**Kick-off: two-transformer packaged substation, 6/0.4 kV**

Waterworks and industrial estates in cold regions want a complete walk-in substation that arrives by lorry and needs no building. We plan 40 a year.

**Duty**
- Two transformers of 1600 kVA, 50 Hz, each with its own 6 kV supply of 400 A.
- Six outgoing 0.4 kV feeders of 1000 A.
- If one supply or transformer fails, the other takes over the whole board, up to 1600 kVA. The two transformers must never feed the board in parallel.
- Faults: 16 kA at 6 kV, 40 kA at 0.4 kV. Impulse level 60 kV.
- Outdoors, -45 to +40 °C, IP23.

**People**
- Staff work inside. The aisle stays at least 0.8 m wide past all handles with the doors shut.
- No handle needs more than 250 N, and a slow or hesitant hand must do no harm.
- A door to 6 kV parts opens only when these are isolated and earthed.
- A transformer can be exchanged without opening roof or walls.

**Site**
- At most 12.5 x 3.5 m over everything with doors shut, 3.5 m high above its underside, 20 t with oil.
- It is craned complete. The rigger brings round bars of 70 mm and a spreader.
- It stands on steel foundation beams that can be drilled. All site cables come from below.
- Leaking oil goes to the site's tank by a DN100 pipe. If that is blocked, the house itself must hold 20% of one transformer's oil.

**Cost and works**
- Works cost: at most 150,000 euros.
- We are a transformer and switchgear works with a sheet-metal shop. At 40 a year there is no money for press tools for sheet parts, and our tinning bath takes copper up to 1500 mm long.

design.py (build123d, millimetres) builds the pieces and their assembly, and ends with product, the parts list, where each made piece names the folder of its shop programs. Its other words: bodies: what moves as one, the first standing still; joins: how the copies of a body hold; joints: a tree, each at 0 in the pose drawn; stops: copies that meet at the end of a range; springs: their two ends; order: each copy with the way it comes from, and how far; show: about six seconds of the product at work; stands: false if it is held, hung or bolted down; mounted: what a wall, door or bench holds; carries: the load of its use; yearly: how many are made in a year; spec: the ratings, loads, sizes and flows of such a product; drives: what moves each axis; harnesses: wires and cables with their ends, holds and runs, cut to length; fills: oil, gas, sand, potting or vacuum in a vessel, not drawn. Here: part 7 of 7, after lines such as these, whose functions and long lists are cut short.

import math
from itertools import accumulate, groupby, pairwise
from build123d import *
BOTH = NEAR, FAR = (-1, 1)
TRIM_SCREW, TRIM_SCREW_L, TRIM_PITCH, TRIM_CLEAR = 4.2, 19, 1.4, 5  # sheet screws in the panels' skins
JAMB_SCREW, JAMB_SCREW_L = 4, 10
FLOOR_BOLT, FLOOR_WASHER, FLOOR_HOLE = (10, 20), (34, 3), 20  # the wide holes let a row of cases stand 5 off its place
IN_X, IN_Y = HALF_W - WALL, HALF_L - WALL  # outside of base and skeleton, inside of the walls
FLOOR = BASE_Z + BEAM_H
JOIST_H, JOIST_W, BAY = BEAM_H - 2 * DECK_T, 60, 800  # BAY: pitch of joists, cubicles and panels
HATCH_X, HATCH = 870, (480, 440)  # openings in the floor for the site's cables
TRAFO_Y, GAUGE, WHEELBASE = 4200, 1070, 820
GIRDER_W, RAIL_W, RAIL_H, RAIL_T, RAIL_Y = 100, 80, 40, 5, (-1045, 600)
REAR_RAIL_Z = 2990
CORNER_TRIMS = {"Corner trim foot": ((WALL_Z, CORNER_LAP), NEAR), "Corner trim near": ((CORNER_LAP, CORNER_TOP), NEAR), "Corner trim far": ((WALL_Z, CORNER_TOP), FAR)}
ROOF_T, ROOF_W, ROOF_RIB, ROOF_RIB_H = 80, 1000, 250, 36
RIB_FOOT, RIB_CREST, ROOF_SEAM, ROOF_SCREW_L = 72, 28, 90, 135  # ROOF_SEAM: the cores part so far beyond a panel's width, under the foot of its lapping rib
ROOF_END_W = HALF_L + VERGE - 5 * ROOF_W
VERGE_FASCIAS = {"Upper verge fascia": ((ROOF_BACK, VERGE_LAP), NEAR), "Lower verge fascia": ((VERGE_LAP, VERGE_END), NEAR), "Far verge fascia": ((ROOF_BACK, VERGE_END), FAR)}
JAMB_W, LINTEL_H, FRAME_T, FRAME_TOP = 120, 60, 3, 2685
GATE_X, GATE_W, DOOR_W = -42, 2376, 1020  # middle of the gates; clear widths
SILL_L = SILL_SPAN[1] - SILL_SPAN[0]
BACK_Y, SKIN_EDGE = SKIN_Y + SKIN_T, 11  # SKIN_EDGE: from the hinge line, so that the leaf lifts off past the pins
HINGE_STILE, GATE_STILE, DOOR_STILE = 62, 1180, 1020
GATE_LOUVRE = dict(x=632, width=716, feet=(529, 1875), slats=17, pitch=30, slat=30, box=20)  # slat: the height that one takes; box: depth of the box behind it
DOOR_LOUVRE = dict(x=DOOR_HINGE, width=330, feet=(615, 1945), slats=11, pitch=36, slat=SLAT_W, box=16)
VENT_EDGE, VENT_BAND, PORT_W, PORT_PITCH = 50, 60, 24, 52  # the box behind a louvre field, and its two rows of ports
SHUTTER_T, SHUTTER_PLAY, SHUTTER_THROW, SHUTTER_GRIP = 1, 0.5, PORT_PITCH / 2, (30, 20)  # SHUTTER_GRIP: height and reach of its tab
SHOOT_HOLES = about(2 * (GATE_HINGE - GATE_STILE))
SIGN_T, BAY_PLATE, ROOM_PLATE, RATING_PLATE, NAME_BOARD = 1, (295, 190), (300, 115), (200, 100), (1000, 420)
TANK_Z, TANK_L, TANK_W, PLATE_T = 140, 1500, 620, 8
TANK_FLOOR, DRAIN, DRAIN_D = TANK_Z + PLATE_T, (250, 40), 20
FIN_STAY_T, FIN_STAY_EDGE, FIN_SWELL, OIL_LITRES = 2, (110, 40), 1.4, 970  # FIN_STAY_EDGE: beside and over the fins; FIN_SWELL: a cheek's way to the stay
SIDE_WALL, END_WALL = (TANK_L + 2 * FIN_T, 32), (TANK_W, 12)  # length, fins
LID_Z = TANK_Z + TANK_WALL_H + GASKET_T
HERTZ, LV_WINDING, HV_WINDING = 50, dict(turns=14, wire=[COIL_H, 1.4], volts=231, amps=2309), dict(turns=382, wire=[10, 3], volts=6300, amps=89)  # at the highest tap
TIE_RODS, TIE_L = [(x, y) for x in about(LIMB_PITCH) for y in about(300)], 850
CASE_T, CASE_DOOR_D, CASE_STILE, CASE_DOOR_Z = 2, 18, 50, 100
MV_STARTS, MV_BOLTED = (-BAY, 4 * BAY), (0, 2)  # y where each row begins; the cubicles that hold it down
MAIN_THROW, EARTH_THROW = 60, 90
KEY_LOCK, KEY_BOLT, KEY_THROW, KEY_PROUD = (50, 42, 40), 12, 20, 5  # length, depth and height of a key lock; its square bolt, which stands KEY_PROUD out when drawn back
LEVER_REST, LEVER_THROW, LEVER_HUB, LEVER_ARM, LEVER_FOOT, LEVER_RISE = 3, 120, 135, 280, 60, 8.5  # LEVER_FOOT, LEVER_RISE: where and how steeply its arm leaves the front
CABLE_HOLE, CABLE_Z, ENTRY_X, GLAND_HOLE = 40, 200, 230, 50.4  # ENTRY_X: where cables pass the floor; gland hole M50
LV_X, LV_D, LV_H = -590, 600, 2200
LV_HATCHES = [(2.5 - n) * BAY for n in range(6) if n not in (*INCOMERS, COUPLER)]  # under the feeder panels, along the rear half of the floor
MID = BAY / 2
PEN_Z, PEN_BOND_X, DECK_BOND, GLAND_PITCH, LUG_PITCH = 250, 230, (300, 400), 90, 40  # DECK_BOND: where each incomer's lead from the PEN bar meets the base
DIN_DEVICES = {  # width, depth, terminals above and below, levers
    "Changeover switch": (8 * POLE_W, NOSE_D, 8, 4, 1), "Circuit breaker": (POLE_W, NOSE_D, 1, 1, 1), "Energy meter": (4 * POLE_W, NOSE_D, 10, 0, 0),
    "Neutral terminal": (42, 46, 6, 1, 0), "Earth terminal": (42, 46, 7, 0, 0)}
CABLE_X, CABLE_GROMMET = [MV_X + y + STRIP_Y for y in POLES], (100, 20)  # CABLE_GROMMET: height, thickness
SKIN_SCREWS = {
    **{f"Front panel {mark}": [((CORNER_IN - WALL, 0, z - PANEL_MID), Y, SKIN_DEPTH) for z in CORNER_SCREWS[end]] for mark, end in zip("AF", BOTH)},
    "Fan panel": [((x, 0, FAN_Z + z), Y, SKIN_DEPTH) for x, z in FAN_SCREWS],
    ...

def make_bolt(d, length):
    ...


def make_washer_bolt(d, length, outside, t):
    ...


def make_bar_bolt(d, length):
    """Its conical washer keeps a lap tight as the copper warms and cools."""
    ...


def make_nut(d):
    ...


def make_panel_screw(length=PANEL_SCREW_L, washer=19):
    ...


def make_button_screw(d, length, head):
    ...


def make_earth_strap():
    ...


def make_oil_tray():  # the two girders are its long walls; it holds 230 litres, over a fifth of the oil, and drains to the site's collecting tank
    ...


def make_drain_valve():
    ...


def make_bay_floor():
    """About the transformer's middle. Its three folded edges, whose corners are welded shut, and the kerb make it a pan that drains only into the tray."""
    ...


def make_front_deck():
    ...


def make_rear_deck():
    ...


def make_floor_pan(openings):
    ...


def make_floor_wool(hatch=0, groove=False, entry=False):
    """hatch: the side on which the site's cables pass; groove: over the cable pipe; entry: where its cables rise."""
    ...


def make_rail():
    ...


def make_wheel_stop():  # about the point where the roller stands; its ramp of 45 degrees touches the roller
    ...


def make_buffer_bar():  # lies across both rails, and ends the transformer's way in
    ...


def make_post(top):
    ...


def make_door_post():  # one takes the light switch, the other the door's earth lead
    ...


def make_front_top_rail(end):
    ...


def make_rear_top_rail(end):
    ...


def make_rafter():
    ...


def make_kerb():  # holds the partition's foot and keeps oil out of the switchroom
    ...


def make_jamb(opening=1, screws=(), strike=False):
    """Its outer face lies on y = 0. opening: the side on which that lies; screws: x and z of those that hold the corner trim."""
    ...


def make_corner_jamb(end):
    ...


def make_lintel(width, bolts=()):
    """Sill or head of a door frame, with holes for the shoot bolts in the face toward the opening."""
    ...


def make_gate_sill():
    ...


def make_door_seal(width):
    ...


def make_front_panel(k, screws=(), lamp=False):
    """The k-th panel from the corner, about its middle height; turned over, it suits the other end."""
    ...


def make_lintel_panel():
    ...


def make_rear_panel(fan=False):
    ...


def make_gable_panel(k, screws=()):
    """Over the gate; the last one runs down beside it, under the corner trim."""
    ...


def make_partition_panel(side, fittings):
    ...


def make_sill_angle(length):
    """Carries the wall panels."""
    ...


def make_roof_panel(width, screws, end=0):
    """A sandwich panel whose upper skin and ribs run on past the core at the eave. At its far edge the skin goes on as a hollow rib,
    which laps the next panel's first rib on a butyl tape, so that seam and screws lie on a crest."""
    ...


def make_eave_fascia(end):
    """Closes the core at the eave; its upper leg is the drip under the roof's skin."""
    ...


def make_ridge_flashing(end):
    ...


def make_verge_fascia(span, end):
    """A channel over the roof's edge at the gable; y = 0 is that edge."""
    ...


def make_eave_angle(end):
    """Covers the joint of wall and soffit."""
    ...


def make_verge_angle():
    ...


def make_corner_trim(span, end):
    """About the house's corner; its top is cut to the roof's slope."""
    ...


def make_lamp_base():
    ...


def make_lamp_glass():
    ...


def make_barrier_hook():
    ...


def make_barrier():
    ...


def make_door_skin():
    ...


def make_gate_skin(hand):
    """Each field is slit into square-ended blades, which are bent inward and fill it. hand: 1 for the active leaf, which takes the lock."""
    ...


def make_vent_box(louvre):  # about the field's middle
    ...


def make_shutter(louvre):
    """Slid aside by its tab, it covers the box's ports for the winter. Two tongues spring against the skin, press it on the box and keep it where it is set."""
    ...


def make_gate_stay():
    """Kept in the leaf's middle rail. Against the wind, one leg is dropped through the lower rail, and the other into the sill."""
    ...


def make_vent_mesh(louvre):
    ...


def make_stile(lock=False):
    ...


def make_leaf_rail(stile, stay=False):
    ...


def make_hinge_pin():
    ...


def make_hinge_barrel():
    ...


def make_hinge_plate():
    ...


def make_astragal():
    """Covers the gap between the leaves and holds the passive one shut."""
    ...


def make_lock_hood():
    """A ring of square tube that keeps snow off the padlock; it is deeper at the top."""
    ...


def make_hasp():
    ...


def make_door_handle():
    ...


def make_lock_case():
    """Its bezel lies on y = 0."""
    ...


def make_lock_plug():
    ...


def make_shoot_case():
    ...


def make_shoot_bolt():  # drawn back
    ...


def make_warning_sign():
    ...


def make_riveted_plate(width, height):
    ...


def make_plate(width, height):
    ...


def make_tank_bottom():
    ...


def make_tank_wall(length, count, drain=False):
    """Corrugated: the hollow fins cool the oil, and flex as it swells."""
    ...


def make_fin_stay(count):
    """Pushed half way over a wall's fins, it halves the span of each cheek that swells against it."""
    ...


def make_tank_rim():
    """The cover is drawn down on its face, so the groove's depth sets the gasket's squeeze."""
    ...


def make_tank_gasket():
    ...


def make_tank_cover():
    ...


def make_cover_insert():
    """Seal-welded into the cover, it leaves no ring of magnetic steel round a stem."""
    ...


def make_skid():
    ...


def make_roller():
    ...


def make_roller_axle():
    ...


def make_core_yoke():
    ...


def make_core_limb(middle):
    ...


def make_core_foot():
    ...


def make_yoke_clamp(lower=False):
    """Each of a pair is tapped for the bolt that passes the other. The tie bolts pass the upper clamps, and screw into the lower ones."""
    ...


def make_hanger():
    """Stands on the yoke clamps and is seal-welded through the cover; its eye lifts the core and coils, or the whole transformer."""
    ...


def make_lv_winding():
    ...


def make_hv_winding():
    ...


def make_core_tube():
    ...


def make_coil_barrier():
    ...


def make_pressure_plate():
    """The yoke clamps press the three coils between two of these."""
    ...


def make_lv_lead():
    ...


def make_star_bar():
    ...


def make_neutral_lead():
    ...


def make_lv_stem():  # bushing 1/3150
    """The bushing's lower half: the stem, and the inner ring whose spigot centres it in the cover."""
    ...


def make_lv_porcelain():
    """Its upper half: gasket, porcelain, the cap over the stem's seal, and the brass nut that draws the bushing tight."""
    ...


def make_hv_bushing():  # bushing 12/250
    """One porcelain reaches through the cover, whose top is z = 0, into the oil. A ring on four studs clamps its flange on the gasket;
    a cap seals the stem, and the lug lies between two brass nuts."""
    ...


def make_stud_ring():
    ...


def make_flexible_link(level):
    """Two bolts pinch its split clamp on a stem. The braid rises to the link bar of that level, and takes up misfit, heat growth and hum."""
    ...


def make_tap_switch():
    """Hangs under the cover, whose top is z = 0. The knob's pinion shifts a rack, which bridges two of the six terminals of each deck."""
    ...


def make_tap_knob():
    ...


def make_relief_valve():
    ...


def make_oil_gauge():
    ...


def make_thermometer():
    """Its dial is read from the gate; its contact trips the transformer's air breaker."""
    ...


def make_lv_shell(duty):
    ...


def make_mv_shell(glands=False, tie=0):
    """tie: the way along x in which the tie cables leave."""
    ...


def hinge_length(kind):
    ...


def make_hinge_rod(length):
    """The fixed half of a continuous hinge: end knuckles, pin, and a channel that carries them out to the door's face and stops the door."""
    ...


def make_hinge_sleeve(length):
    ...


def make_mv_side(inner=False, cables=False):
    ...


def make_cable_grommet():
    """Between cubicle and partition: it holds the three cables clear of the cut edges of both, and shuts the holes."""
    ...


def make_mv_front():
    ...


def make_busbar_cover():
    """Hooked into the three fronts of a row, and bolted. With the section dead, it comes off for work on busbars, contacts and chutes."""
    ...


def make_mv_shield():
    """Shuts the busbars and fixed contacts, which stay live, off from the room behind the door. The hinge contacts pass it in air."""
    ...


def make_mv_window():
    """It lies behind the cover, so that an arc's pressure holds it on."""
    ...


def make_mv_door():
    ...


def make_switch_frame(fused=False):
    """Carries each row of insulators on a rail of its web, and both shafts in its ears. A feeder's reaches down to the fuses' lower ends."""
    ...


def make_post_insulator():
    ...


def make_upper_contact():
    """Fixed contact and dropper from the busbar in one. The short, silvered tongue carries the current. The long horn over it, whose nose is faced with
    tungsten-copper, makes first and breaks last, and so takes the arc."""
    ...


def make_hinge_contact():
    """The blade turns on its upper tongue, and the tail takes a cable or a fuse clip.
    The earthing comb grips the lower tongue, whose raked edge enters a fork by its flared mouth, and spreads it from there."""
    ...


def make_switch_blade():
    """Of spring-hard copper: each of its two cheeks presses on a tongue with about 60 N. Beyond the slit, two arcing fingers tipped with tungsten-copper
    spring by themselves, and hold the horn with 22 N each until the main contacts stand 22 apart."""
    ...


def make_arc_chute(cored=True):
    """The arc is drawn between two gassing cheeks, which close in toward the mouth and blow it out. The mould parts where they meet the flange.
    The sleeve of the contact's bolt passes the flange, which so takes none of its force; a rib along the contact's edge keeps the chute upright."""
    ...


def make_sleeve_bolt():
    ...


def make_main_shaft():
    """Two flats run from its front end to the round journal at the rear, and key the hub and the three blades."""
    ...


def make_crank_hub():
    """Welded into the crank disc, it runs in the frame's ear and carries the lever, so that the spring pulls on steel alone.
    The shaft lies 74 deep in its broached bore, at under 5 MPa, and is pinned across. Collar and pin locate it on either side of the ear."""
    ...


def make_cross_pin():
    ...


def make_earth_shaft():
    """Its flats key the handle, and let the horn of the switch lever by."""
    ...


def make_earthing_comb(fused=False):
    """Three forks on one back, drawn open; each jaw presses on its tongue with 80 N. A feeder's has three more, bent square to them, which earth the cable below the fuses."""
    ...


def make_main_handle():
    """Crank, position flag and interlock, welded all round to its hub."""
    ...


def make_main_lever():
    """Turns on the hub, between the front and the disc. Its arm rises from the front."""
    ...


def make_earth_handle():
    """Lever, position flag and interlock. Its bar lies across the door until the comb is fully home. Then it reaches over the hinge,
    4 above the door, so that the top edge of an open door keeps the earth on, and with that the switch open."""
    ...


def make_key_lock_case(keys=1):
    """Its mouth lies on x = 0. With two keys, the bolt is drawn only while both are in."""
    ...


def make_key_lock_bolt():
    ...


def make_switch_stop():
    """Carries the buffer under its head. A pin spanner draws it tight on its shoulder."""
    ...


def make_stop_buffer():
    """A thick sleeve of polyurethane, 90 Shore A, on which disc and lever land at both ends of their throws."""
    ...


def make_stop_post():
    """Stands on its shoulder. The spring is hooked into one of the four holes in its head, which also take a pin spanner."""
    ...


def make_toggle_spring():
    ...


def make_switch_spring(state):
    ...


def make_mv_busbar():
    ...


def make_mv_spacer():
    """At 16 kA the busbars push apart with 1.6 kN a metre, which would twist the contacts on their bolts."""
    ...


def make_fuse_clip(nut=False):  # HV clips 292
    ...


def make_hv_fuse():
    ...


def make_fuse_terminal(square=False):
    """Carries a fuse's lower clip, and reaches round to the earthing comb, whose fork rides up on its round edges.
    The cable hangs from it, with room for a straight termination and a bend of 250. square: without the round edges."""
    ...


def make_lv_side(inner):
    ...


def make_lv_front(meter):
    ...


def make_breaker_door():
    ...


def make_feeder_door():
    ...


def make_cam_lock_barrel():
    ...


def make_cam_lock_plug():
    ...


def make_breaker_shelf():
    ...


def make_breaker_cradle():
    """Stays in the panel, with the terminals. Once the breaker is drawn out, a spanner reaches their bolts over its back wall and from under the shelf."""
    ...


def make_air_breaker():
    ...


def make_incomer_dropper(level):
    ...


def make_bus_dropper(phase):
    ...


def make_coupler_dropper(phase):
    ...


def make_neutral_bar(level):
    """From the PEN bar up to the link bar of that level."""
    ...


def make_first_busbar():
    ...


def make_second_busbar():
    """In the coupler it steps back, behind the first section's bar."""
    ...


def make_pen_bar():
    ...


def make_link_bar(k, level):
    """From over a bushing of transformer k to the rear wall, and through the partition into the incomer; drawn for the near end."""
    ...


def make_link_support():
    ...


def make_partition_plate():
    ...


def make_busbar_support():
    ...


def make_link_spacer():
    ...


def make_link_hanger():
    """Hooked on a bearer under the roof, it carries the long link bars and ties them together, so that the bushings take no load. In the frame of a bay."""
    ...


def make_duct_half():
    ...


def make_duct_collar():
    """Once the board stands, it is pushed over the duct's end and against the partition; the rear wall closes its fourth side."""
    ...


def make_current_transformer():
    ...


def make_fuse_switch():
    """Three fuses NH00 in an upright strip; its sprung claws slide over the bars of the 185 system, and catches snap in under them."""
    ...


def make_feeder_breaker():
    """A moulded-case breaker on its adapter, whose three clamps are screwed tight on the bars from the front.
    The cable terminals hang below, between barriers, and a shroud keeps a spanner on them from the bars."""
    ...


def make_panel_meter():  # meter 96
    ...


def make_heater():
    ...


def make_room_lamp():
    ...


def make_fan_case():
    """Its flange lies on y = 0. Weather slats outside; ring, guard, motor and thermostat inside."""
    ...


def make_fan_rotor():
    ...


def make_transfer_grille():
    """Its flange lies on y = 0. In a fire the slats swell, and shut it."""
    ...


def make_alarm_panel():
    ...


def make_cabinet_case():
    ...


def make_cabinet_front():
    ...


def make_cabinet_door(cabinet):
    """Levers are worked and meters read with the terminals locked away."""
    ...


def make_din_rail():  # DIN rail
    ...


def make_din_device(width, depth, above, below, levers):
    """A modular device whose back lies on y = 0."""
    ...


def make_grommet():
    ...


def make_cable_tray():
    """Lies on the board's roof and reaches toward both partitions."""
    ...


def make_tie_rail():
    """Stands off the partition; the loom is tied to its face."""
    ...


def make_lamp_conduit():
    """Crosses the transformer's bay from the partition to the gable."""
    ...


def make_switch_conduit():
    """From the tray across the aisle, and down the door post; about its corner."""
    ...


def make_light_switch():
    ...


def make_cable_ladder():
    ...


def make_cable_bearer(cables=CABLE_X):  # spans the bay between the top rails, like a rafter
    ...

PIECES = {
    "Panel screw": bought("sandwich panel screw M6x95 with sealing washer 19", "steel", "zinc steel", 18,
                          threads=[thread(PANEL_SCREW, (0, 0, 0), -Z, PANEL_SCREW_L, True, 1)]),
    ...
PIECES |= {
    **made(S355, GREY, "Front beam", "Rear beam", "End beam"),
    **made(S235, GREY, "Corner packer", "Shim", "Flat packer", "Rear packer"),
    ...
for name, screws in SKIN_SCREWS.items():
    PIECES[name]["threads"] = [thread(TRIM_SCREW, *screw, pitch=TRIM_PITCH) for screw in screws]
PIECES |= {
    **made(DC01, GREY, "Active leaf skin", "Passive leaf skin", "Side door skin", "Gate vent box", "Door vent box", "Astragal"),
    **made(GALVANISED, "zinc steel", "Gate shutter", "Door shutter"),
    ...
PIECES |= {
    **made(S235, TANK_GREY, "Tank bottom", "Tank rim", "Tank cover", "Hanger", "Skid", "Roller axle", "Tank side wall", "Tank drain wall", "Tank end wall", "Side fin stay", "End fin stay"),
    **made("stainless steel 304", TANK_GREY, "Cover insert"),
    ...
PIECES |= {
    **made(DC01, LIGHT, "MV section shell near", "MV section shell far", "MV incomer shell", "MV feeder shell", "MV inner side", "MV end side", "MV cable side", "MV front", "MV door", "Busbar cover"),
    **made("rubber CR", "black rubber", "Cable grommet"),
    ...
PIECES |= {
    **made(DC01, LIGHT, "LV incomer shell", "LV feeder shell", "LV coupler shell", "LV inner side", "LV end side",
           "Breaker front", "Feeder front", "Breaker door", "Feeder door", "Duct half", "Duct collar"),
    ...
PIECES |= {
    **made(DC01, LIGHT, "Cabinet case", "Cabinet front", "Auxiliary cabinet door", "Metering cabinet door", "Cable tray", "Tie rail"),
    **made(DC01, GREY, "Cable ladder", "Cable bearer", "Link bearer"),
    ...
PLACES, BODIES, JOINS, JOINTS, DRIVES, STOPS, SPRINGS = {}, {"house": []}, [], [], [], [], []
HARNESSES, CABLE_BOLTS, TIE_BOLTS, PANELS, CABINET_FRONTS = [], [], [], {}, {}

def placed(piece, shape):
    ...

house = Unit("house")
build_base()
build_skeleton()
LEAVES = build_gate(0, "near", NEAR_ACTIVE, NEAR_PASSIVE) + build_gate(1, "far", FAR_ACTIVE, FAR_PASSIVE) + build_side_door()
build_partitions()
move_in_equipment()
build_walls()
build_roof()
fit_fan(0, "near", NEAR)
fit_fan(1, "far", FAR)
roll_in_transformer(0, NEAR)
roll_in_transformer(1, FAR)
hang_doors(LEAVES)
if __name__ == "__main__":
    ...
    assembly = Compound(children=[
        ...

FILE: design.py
        *placed("Rear floor pan", make_floor_pan(LV_HATCHES)),  # Rear floor pan
        *placed("Floor wool A", make_floor_wool()),  # Floor wool A
        *placed("Floor wool B", make_floor_wool(hatch=1)),  # Floor wool B
        *placed("Floor wool C", make_floor_wool(hatch=-1, groove=True, entry=True)),  # Floor wool C
        *placed("Floor wool D", make_floor_wool(groove=True)),  # Floor wool D
        *placed("Front deck", make_front_deck()),  # Front deck
        *placed("Rear deck", make_rear_deck()),  # Rear deck
        *placed("Oil tray", make_oil_tray()),  # Oil tray
        *placed("Drain valve", make_drain_valve()),  # Drain valve
        *placed("Bay floor", make_bay_floor()),  # Bay floor
        *placed("Rail", make_rail()),  # Rail
        *placed("Wheel stop", make_wheel_stop()),  # Wheel stop
        *placed("Buffer bar", make_buffer_bar()),  # Buffer bar
        *placed("Earth strap", make_earth_strap()),  # Earth strap
        *placed("Front sill angle", make_sill_angle(SILL_L)),  # Front sill angle
        *placed("Rear sill angle", make_sill_angle(IN_Y)),  # Rear sill angle
        *placed("Front post", make_post(FRAME_TOP)),  # Front post
        *placed("Door post", make_door_post()),  # Door post
        *placed("Rear post", make_post(REAR_RAIL_Z)),  # Rear post
        *placed("Front top rail near", make_front_top_rail(NEAR)),  # Front top rail near
        *placed("Rear top rail near", make_rear_top_rail(NEAR)),  # Rear top rail near
        *placed("Rafter", make_rafter()),  # Rafter
        *placed("Cable bearer", make_cable_bearer()),  # Cable bearer
        *placed("Link bearer", make_cable_bearer(cables=())),  # Link bearer
        *placed("Kerb", make_kerb()),  # Kerb
        *placed("Cable ladder", make_cable_ladder()),  # Cable ladder
        *placed("Barrier hook", make_barrier_hook()),  # Barrier hook
        *placed("Jamb", make_jamb()),  # Jamb
        *placed("Corner jamb near", make_corner_jamb(NEAR)),  # Corner jamb near
        *placed("Corner jamb far", make_corner_jamb(FAR)),  # Corner jamb far
        *placed("Gate sill", make_gate_sill()),  # Gate sill
        *placed("Gate lintel", make_lintel(GATE_W, SHOOT_HOLES)),  # Gate lintel
        *placed("Front top rail far", make_front_top_rail(FAR)),  # Front top rail far
        *placed("Rear top rail far", make_rear_top_rail(FAR)),  # Rear top rail far
        *placed("Strike jamb", make_jamb(-1, strike=True)),  # Strike jamb
        *placed("Door lintel", make_lintel(DOOR_W)),  # Door lintel
        *placed("Hinge pin", make_hinge_pin()),  # Hinge pin
        *placed("Active leaf skin", make_gate_skin(1)),  # Active leaf skin
        *placed("Stile", make_stile()),  # Stile
        *placed("Lock stile", make_stile(lock=True)),  # Lock stile
        *placed("Gate rail", make_leaf_rail(GATE_STILE, stay=True)),  # Gate rail
        *placed("Gate vent box", make_vent_box(GATE_LOUVRE)),  # Gate vent box
        *placed("Gate shutter", make_shutter(GATE_LOUVRE)),  # Gate shutter
        *placed("Gate stay", make_gate_stay()),  # Gate stay
        *placed("Gate mesh", make_vent_mesh(GATE_LOUVRE)),  # Gate mesh
        *placed("Hinge plate", make_hinge_plate()),  # Hinge plate
        *placed("Hinge barrel", make_hinge_barrel()),  # Hinge barrel
        *placed("Astragal", make_astragal()),  # Astragal
        *placed("Hasp", make_hasp()),  # Hasp
        *placed("Lock hood", make_lock_hood()),  # Lock hood
        *placed("Door handle", make_door_handle()),  # Door handle
        *placed("Bay plate", make_riveted_plate(*BAY_PLATE)),  # Bay plate
        *placed("Door lock case", make_lock_case()),  # Door lock case
        *placed("Door lock plug", make_lock_plug()),  # Door lock plug
        *placed("Passive leaf skin", make_gate_skin(-1)),  # Passive leaf skin
        *placed("Shoot bolt case", make_shoot_case()),  # Shoot bolt case
        *placed("Shoot bolt", make_shoot_bolt()),  # Shoot bolt
        *placed("Warning sign", make_warning_sign()),  # Warning sign
        *placed("Side door skin", make_door_skin()),  # Side door skin
        *placed("Door rail", make_leaf_rail(DOOR_STILE)),  # Door rail
        *placed("Door vent box", make_vent_box(DOOR_LOUVRE)),  # Door vent box
        *placed("Door shutter", make_shutter(DOOR_LOUVRE)),  # Door shutter
        *placed("Room plate", make_riveted_plate(*ROOM_PLATE)),  # Room plate
        *placed("Rating plate", make_plate(*RATING_PLATE)),  # Rating plate
        *placed("Rear partition panel", make_partition_panel(-1, SKIN_SCREWS["Rear partition panel"])),  # Rear partition panel
        *placed("Front partition panel", make_partition_panel(1, SKIN_SCREWS["Front partition panel"])),  # Front partition panel
        *placed("Panel screw", make_panel_screw()),  # Panel screw
        *placed("Roof screw", make_panel_screw(ROOF_SCREW_L, RIB_CREST)),  # Roof screw
        *placed("Floor bolt", make_washer_bolt(*FLOOR_BOLT, *FLOOR_WASHER)),  # Floor bolt
        *placed("LV end side", make_lv_side(inner=False)),  # LV end side
        *placed("Link support", make_link_support()),  # Link support
        *placed("Bolt M6x16", make_bolt(6, 16)),  # Bolt M6x16
        *placed("Bolt M8x12", make_bolt(8, 12)),  # Bolt M8x12
        *placed("LV incomer shell", make_lv_shell("incomer")),  # LV incomer shell
        *placed("LV feeder shell", make_lv_shell("feeder")),  # LV feeder shell
        *placed("LV coupler shell", make_lv_shell("coupler")),  # LV coupler shell
        *placed("Breaker shelf", make_breaker_shelf()),  # Breaker shelf
        *placed("Breaker cradle", make_breaker_cradle()),  # Breaker cradle
        *placed("Air breaker", make_air_breaker()),  # Air breaker
        *placed("Incomer dropper C", make_incomer_dropper(2)),  # Incomer dropper C
        *placed("Incomer dropper B", make_incomer_dropper(1)),  # Incomer dropper B
        *placed("Incomer dropper A", make_incomer_dropper(0)),  # Incomer dropper A
        *placed("Bar bolt M16x35", make_bar_bolt(16, 35)),  # Bar bolt M16x35
        *placed("Bus dropper A", make_bus_dropper(0)),  # Bus dropper A
        *placed("Bus dropper B", make_bus_dropper(1)),  # Bus dropper B
        *placed("Bus dropper C", make_bus_dropper(2)),  # Bus dropper C
        *placed("Current transformer", make_current_transformer()),  # Current transformer
        *placed("Bolt M10x20", make_bolt(10, 20)),  # Bolt M10x20
        *placed("Neutral bar B", make_neutral_bar(3)),  # Neutral bar B
        *placed("Breaker front", make_lv_front(meter=True)),  # Breaker front
        *placed("LV inner side", make_lv_side(inner=True)),  # LV inner side
        *placed("Busbar support", make_busbar_support()),  # Busbar support
        *placed("Feeder front", make_lv_front(meter=False)),  # Feeder front
        *placed("Second busbar", make_second_busbar()),  # Second busbar
        *placed("Coupler dropper A", make_coupler_dropper(0)),  # Coupler dropper A
        *placed("Coupler dropper B", make_coupler_dropper(1)),  # Coupler dropper B
        *placed("Coupler dropper C", make_coupler_dropper(2)),  # Coupler dropper C

        *placed("First busbar", make_first_busbar()),  # First busbar
        *placed("PEN bar", make_pen_bar()),  # PEN bar
        *placed("Incomer dropper D", make_incomer_dropper(3)),  # Incomer dropper D
        *placed("Neutral bar A", make_neutral_bar(0)),  # Neutral bar A
        *placed("Bar bolt M16x40", make_bar_bolt(16, 40)),  # Bar bolt M16x40
        *placed("Panel meter", make_panel_meter()),  # Panel meter
        *placed("Feeder breaker", make_feeder_breaker()),  # Feeder breaker
        *placed("Bolt M12x30", make_bolt(12, 30)),  # Bolt M12x30
        *placed("Duct half", make_duct_half()),  # Duct half
        *placed("Duct collar", make_duct_collar()),  # Duct collar
        *placed("Link hanger", make_link_hanger()),  # Link hanger
        *placed("MV end side", make_mv_side()),  # MV end side
        *placed("MV section shell near", make_mv_shell(tie=NEAR)),  # MV section shell near
        *placed("MV section shell far", make_mv_shell(tie=FAR)),  # MV section shell far
        *placed("MV incomer shell", make_mv_shell(glands=True)),  # MV incomer shell
        *placed("MV feeder shell", make_mv_shell()),  # MV feeder shell
        *placed("Switch frame", make_switch_frame()),  # Switch frame
        *placed("MV front", make_mv_front()),  # MV front
        *placed("MV door", make_mv_door()),  # MV door
        *placed("MV hinge rod", make_hinge_rod(hinge_length("MV"))),  # MV hinge rod
        *placed("MV hinge sleeve", make_hinge_sleeve(hinge_length("MV"))),  # MV hinge sleeve
        *placed("Earth shaft", make_earth_shaft()),  # Earth shaft
        *placed("Earthing comb", make_earthing_comb()),  # Earthing comb
        *placed("Feeder earthing comb", make_earthing_comb(fused=True)),  # Feeder earthing comb
        *placed("MV shield", make_mv_shield()),  # MV shield
        *placed("Busbar cover", make_busbar_cover()),  # Busbar cover
        *placed("MV window", make_mv_window()),  # MV window
        *placed("Sleeve bolt", make_sleeve_bolt()),  # Sleeve bolt
        *placed("Post insulator", make_post_insulator()),  # Post insulator
        *placed("Upper contact", make_upper_contact()),  # Upper contact
        *placed("Hinge contact", make_hinge_contact()),  # Hinge contact
        *placed("Bar bolt M12x25", make_bar_bolt(12, 25)),  # Bar bolt M12x25
        *placed("Arc chute", make_arc_chute()),  # Arc chute
        *placed("Switch blade", make_switch_blade()),  # Switch blade
        *placed("Main shaft", make_main_shaft()),  # Main shaft
        *placed("Stop post", make_stop_post()),  # Stop post
        *placed("Main handle", make_main_handle()),  # Main handle
        *placed("Toggle spring", make_toggle_spring()),  # Toggle spring
        *placed("Switch spring", make_switch_spring("Switch spring")),  # Switch spring
        *placed("Open switch spring", make_switch_spring("Open switch spring")),  # Open switch spring
        *placed("Main lever", make_main_lever()),  # Main lever
        *placed("Crank hub", make_crank_hub()),  # Crank hub
        *placed("Cross pin", make_cross_pin()),  # Cross pin
        *placed("Stop buffer", make_stop_buffer()),  # Stop buffer
        *placed("Switch stop", make_switch_stop()),  # Switch stop
        *placed("Key lock case", make_key_lock_case()),  # Key lock case
        *placed("Key lock bolt", make_key_lock_bolt()),  # Key lock bolt
        *placed("Two-key lock case", make_key_lock_case(keys=2)),  # Two-key lock case
        *placed("Two-key lock bolt", make_key_lock_bolt()),  # Two-key lock bolt
        *placed("Earth handle", make_earth_handle()),  # Earth handle
        *placed("MV inner side", make_mv_side(inner=True)),  # MV inner side
        *placed("Fused switch frame", make_switch_frame(fused=True)),  # Fused switch frame
        *placed("Fuse terminal", make_fuse_terminal()),  # Fuse terminal
        *placed("Bar bolt M12x30", make_bar_bolt(12, 30)),  # Bar bolt M12x30
        *placed("Fuse clip", make_fuse_clip()),  # Fuse clip
        *placed("Upper fuse clip", make_fuse_clip(nut=True)),  # Upper fuse clip
        *placed("HV fuse", make_hv_fuse()),  # HV fuse
        *placed("MV busbar", make_mv_busbar()),  # MV busbar
        *placed("MV spacer", make_mv_spacer()),  # MV spacer
        *placed("Bar bolt M12x20", make_bar_bolt(12, 20)),  # Bar bolt M12x20
        *placed("MV cable side", make_mv_side(cables=True)),  # MV cable side
        *placed("Cable grommet", make_cable_grommet()),  # Cable grommet
        *placed("Transfer grille", make_transfer_grille()),  # Transfer grille
        *placed("Partition plate", make_partition_plate()),  # Partition plate
        *placed("Trim screw", make_button_screw(TRIM_SCREW, TRIM_SCREW_L, 10)),  # Trim screw
        *placed("Link bar A", make_link_bar(0, 0)),  # Link bar A
        *placed("Link spacer", make_link_spacer()),  # Link spacer
        *placed("Link bar B", make_link_bar(0, 1)),  # Link bar B
        *placed("Link bar C", make_link_bar(0, 2)),  # Link bar C
        *placed("Link bar D", make_link_bar(0, 3)),  # Link bar D
        *placed("Link bar E", make_link_bar(1, 0)),  # Link bar E
        *placed("Link bar F", make_link_bar(1, 1)),  # Link bar F
        *placed("Link bar G", make_link_bar(1, 2)),  # Link bar G
        *placed("Link bar H", make_link_bar(1, 3)),  # Link bar H
        *placed("Breaker door", make_breaker_door()),  # Breaker door
        *placed("Cam lock barrel", make_cam_lock_barrel()),  # Cam lock barrel
        *placed("Cam lock plug", make_cam_lock_plug()),  # Cam lock plug
        *placed("LV hinge rod", make_hinge_rod(hinge_length("LV"))),  # LV hinge rod
        *placed("LV hinge sleeve", make_hinge_sleeve(hinge_length("LV"))),  # LV hinge sleeve
        *placed("Feeder door", make_feeder_door()),  # Feeder door
        *placed("Fuse switch", make_fuse_switch()),  # Fuse switch
        *placed("Grommet", make_grommet()),  # Grommet
        *placed("Cable tray", make_cable_tray()),  # Cable tray
        *placed("Tie rail", make_tie_rail()),  # Tie rail
        *placed("Lamp conduit", make_lamp_conduit()),  # Lamp conduit
        *placed("Switch conduit", make_switch_conduit()),  # Switch conduit
        *placed("Light switch", make_light_switch()),  # Light switch
        *placed("Cabinet case", make_cabinet_case()),  # Cabinet case
        *placed("Cabinet front", make_cabinet_front()),  # Cabinet front
        *placed("Auxiliary cabinet door", make_cabinet_door("auxiliary cabinet")),  # Auxiliary cabinet door
        *placed("Metering cabinet door", make_cabinet_door("metering cabinet")),  # Metering cabinet door
        *placed("Cabinet hinge rod", make_hinge_rod(hinge_length("Cabinet"))),  # Cabinet hinge rod
        *placed("Cabinet hinge sleeve", make_hinge_sleeve(hinge_length("Cabinet"))),  # Cabinet hinge sleeve
        *placed("DIN rail", make_din_rail()),  # DIN rail
        *placed("Changeover switch", make_din_device(*DIN_DEVICES["Changeover switch"])),  # Changeover switch
        *placed("Circuit breaker", make_din_device(*DIN_DEVICES["Circuit breaker"])),  # Circuit breaker
        *placed("Energy meter", make_din_device(*DIN_DEVICES["Energy meter"])),  # Energy meter
        *placed("Neutral terminal", make_din_device(*DIN_DEVICES["Neutral terminal"])),  # Neutral terminal
        *placed("Earth terminal", make_din_device(*DIN_DEVICES["Earth terminal"])),  # Earth terminal
        *placed("Heater", make_heater()),  # Heater
        *placed("Alarm panel", make_alarm_panel()),  # Alarm panel
        *placed("Room lamp", make_room_lamp()),  # Room lamp
        *placed("Lamp base", make_lamp_base()),  # Lamp base
        *placed("Lamp glass", make_lamp_glass()),  # Lamp glass
        *placed("Front panel A", make_front_panel(0, SKIN_SCREWS["Front panel A"])),  # Front panel A
        *placed("Front panel B", make_front_panel(1)),  # Front panel B
        *placed("Front panel C", make_front_panel(2)),  # Front panel C
        *placed("Front panel D", make_front_panel(3)),  # Front panel D
        *placed("Front panel E", make_front_panel(3, SKIN_SCREWS["Front panel E"], lamp=True)),  # Front panel E
        *placed("Front panel F", make_front_panel(0, SKIN_SCREWS["Front panel F"])),  # Front panel F
        *placed("Lintel panel", make_lintel_panel()),  # Lintel panel
        *placed("Rear panel", make_rear_panel()),  # Rear panel
        *placed("Fan panel", make_rear_panel(fan=True)),  # Fan panel
        *placed("Fan case", make_fan_case()),  # Fan case
        *placed("Fan rotor", make_fan_rotor()),  # Fan rotor
        *placed("Gable panel A", make_gable_panel(0)),  # Gable panel A
        *placed("Gable panel B", make_gable_panel(1, SKIN_SCREWS["Gable panel B"])),  # Gable panel B
        *placed("Gable panel C", make_gable_panel(2)),  # Gable panel C
        *placed("Roof end panel near", make_roof_panel(ROOF_END_W, SKIN_SCREWS["Roof end panel near"], NEAR)),  # Roof end panel near
        *placed("Roof panel", make_roof_panel(ROOF_W, SKIN_SCREWS["Roof panel"])),  # Roof panel
        *placed("Roof end panel far", make_roof_panel(ROOF_END_W, SKIN_SCREWS["Roof end panel far"], FAR)),  # Roof end panel far
        *placed("Corner trim foot", make_corner_trim(*CORNER_TRIMS["Corner trim foot"])),  # Corner trim foot
        *placed("Corner trim near", make_corner_trim(*CORNER_TRIMS["Corner trim near"])),  # Corner trim near
        *placed("Jamb screw", make_button_screw(JAMB_SCREW, JAMB_SCREW_L, 7.6)),  # Jamb screw
        *placed("Eave angle near", make_eave_angle(NEAR)),  # Eave angle near
        *placed("Verge angle", make_verge_angle()),  # Verge angle
        *placed("Eave fascia near", make_eave_fascia(NEAR)),  # Eave fascia near
        *placed("Upper verge fascia", make_verge_fascia(*VERGE_FASCIAS["Upper verge fascia"])),  # Upper verge fascia
        *placed("Lower verge fascia", make_verge_fascia(*VERGE_FASCIAS["Lower verge fascia"])),  # Lower verge fascia
        *placed("Ridge flashing near", make_ridge_flashing(NEAR)),  # Ridge flashing near
        *placed("Corner trim far", make_corner_trim(*CORNER_TRIMS["Corner trim far"])),  # Corner trim far
        *placed("Eave angle far", make_eave_angle(FAR)),  # Eave angle far
        *placed("Eave fascia far", make_eave_fascia(FAR)),  # Eave fascia far
        *placed("Far verge fascia", make_verge_fascia(*VERGE_FASCIAS["Far verge fascia"])),  # Far verge fascia
        *placed("Ridge flashing far", make_ridge_flashing(FAR)),  # Ridge flashing far
        *placed("Tank bottom", make_tank_bottom()),  # Tank bottom
        *placed("Skid", make_skid()),  # Skid
        *placed("Tank side wall", make_tank_wall(*SIDE_WALL)),  # Tank side wall
        *placed("Tank drain wall", make_tank_wall(*SIDE_WALL, drain=True)),  # Tank drain wall
        *placed("Tank end wall", make_tank_wall(*END_WALL)),  # Tank end wall
        *placed("Side fin stay", make_fin_stay(SIDE_WALL[1])),  # Side fin stay
        *placed("End fin stay", make_fin_stay(END_WALL[1])),  # End fin stay
        *placed("Tank rim", make_tank_rim()),  # Tank rim
        *placed("Roller", make_roller()),  # Roller
        *placed("Roller axle", make_roller_axle()),  # Roller axle
        *placed("Tank gasket", make_tank_gasket()),  # Tank gasket
        *placed("Core yoke", make_core_yoke()),  # Core yoke
        *placed("Core middle limb", make_core_limb(middle=True)),  # Core middle limb
        *placed("Core outer limb", make_core_limb(middle=False)),  # Core outer limb
        *placed("Yoke clamp", make_yoke_clamp()),  # Yoke clamp
        *placed("Lower yoke clamp", make_yoke_clamp(lower=True)),  # Lower yoke clamp
        *placed("Bolt M16x280", make_bolt(16, 280)),  # Bolt M16x280
        *placed("Core foot", make_core_foot()),  # Core foot
        *placed("Pressure plate", make_pressure_plate()),  # Pressure plate
        *placed("Core tube", make_core_tube()),  # Core tube
        *placed("LV winding", make_lv_winding()),  # LV winding
        *placed("Coil barrier", make_coil_barrier()),  # Coil barrier
        *placed("HV winding", make_hv_winding()),  # HV winding
        *placed("Tie bolt", make_bolt(16, TIE_L)),  # Tie bolt
        *placed("Hanger", make_hanger()),  # Hanger
        *placed("Star bar", make_star_bar()),  # Star bar
        *placed("LV lead", make_lv_lead()),  # LV lead
        *placed("Neutral lead", make_neutral_lead()),  # Neutral lead
        *placed("Tank cover", make_tank_cover()),  # Tank cover
        *placed("Cover insert", make_cover_insert()),  # Cover insert
        *placed("LV porcelain", make_lv_porcelain()),  # LV porcelain
        *placed("LV stem", make_lv_stem()),  # LV stem
        *placed("Flexible link A", make_flexible_link(0)),  # Flexible link A
        *placed("Flexible link B", make_flexible_link(1)),  # Flexible link B
        *placed("Flexible link C", make_flexible_link(2)),  # Flexible link C
        *placed("Flexible link D", make_flexible_link(3)),  # Flexible link D
        *placed("HV bushing", make_hv_bushing()),  # HV bushing
        *placed("Stud ring", make_stud_ring()),  # Stud ring
        *placed("Nut M12", make_nut(12)),  # Nut M12
        *placed("Tap switch", make_tap_switch()),  # Tap switch
        *placed("Tap knob", make_tap_knob()),  # Tap knob
        *placed("Bolt M8x25", make_bolt(8, 25)),  # Bolt M8x25
        *placed("Relief valve", make_relief_valve()),  # Relief valve
        *placed("Oil gauge", make_oil_gauge()),  # Oil gauge
        *placed("Thermometer", make_thermometer()),  # Thermometer
        *placed("Barrier", make_barrier()),  # Barrier
        *placed("Gate seal", make_door_seal(GATE_W)),  # Gate seal
        *placed("Door seal", make_door_seal(DOOR_W)),  # Door seal
        *placed("Name board", make_plate(*NAME_BOARD)),  # Name board
        *placed("Bolt M6x12", make_bolt(6, 12)),  # Bolt M6x12
    ])

product = {
    "name": "Two-transformer packaged substation 2 x 1600 kVA, 6/0.4 kV, outdoor, walk-in",
    "yearly": 40,
    "pieces": PIECES,
    "bodies": BODIES,
    "joins": JOINS,
    "joints": JOINTS,
    "drives": DRIVES,
    "stops": STOPS,
    "springs": SPRINGS,
    "stands": False,
    "mounted": ["Front beam-1", "Rear beam-1", "End beam-1", "End beam-2"],  # by sixteen anchor bolts
    "order": house.steps,
    # Supplies and loads. Only the two fans have motors.
    #   6 kV, 50 Hz, 400 A: two site cables rise through the floor to the M12 tails of the incomers.
    #   6 kV, 154 A: three cables of 95 mm2 tie the two section switches.
    #   6 kV, 154 A: each feeder's switch and 200 A fuses, then three cables of 95 mm2 to its transformer.
    #   0.4 kV, 2309 A: flexible links, link bars, air breaker, section bars, coupler; six feeder breakers of 1000 A, whose site cables leave through the floor.
    #   230 V, three phases at 400 V, 16 A: a fuse switch on each section's bars, by the service loom to the changeover switch in the auxiliary cabinet. Its four breakers
    #     of 10 A feed each end's heater of 1000 W and fan of 250 W, which have their own thermostats; the light switch with its socket, two room lamps of 24 W and three door lamps of 60 W; and the alarm panel.
    #   5 A, six current transformers: by the service loom to the analyser of their incomer and its energy meter in the metering cabinet.
    #   230 V, from each incomer's breaker: by the trip lead to the contact of its transformer's thermometer, and back to its shunt release.
    #   Interlocks: notched discs between switch and earthing switch, whose bar and the door block each other; two trapped keys between the ends of the tie; two keys for the three air breakers;
    #     two keys for both incomers and section switch 1; a key from the supplier's switch for each incomer's earthing switch, and from the transformer's air breaker for each feeder's.
    "harnesses": HARNESSES,
    "fills": [{"in": f"Tank bottom-{k}", "of": "mineral oil", "litres": OIL_LITRES} for k in (1, 2)],
    "carries": [{"on": ["Front deck-1", "Rear deck-1"], "newtons": 3000}],  # two fitters and their tools in the aisle
    "show": [
        {"move": {"near active leaf": 115, "side door": 100}, "seconds": 1.3},
        {"move": {"near passive leaf": 115, "side door lower shutter": SHUTTER_THROW, "side door upper shutter": SHUTTER_THROW}, "seconds": 1},
        {"move": {"near fan": 1080, "far fan": 1080}, "seconds": 0.8, "steady": True},
        {"move": {"MV feeder 1 lever": LEVER_THROW}, "seconds": 0.7},
        {"move": {"MV feeder 1 switch": MAIN_THROW}, "seconds": 0.2},
        {"move": {"MV feeder 1 earthing key": -KEY_THROW}, "seconds": 0.4},
        {"move": {"MV feeder 1 earthing": EARTH_THROW, "LV panel 4 door": 100}, "seconds": 1.1},
        {"move": {"MV feeder 1 door": 80}, "seconds": 1},
    ],
    "spec": {
        "volts": 6000, "amps": 2309, "hz": HERTZ, "ka": 40, "bil_kv": 60, "watts_lost": 36400, "cooling": "ONAN", "ip": "IP23",  # amps and ka are those at 0.4 kV
        "use": "outdoor", "celsius": [-45, 40], "hot": {"Heater-1": 85, "Heater-2": 85},
        "grams": 17_300_000,  # an estimate, with oil: house 5800, transformers 2 x 4250, cubicles 1200, board and bars 1800 kg
        "work": [{"drive": f"MV feeder 1 {handle}", "by": "arm", "out": f"MV feeder 1 {handle}", "travel": throw}
                 for handle, throw in (("lever", LEVER_THROW), ("earthing", EARTH_THROW))],
        "loads": [{"joint": "MV feeder 1 lever", "newtons": 250}, {"joint": "MV feeder 1 earthing", "newtons": 250}, {"in": "Tank bottom-1", "bar": 0.3}],
        "flows": [{"of": "air", "bar": 0, "bore": 6, **{mouth: LEAVES[1].point(GATE_LOUVRE["x"] + PORT_PITCH, BACK_Y + 10, z + 2) for mouth, z in zip(("in", "out"), GATE_LOUVRE["feet"])}},
                  {"of": "mineral oil", "bar": 0.3, "in": [-TANK_L / 2 + 60, -60 - TRAFO_Y, FLOOR + LID_Z - 30], "out": [DRAIN[0], -TRAFO_Y - TANK_W / 2 - 10, FLOOR + RAIL_T + TANK_Z + DRAIN[1]], "bore": 15}],
        "mates": [["HV fuse-1", "HV fuse 292"], ["Cover insert-1", "tank hole 1/3150"], ["LV stem-1", "bushing 1/3150"],
                  ["Tank cover-1", "tank hole 24/250"], ["HV bushing-1", "bushing 24/250"],  # one face from 12 to 36 kV
                  ["Breaker front-1", "cutout 96"], ["Panel meter-1", "meter 96"], ["Incomer dropper B-1", "bar 100x16"],
                  ["LV feeder shell-1", "gland hole M50", list((PLACES["LV feeder shell"][0] * Pos(MID + GLAND_PITCH / 2, LV_X + HATCH_X + GLAND_PITCH / 2, CASE_T)).position), [0, 0, 1]],
                  ["MV incomer shell-1", "gland hole M50", [CABLE_X[0], MV_STARTS[0] - BAY - ENTRY_X, FLOOR + CASE_T], [0, 0, 1]],
                  ["Fuse clip-1", "HV clips 292", list(PLACES["HV fuse"][0].position), [0, 0, 1]]],
    },
}
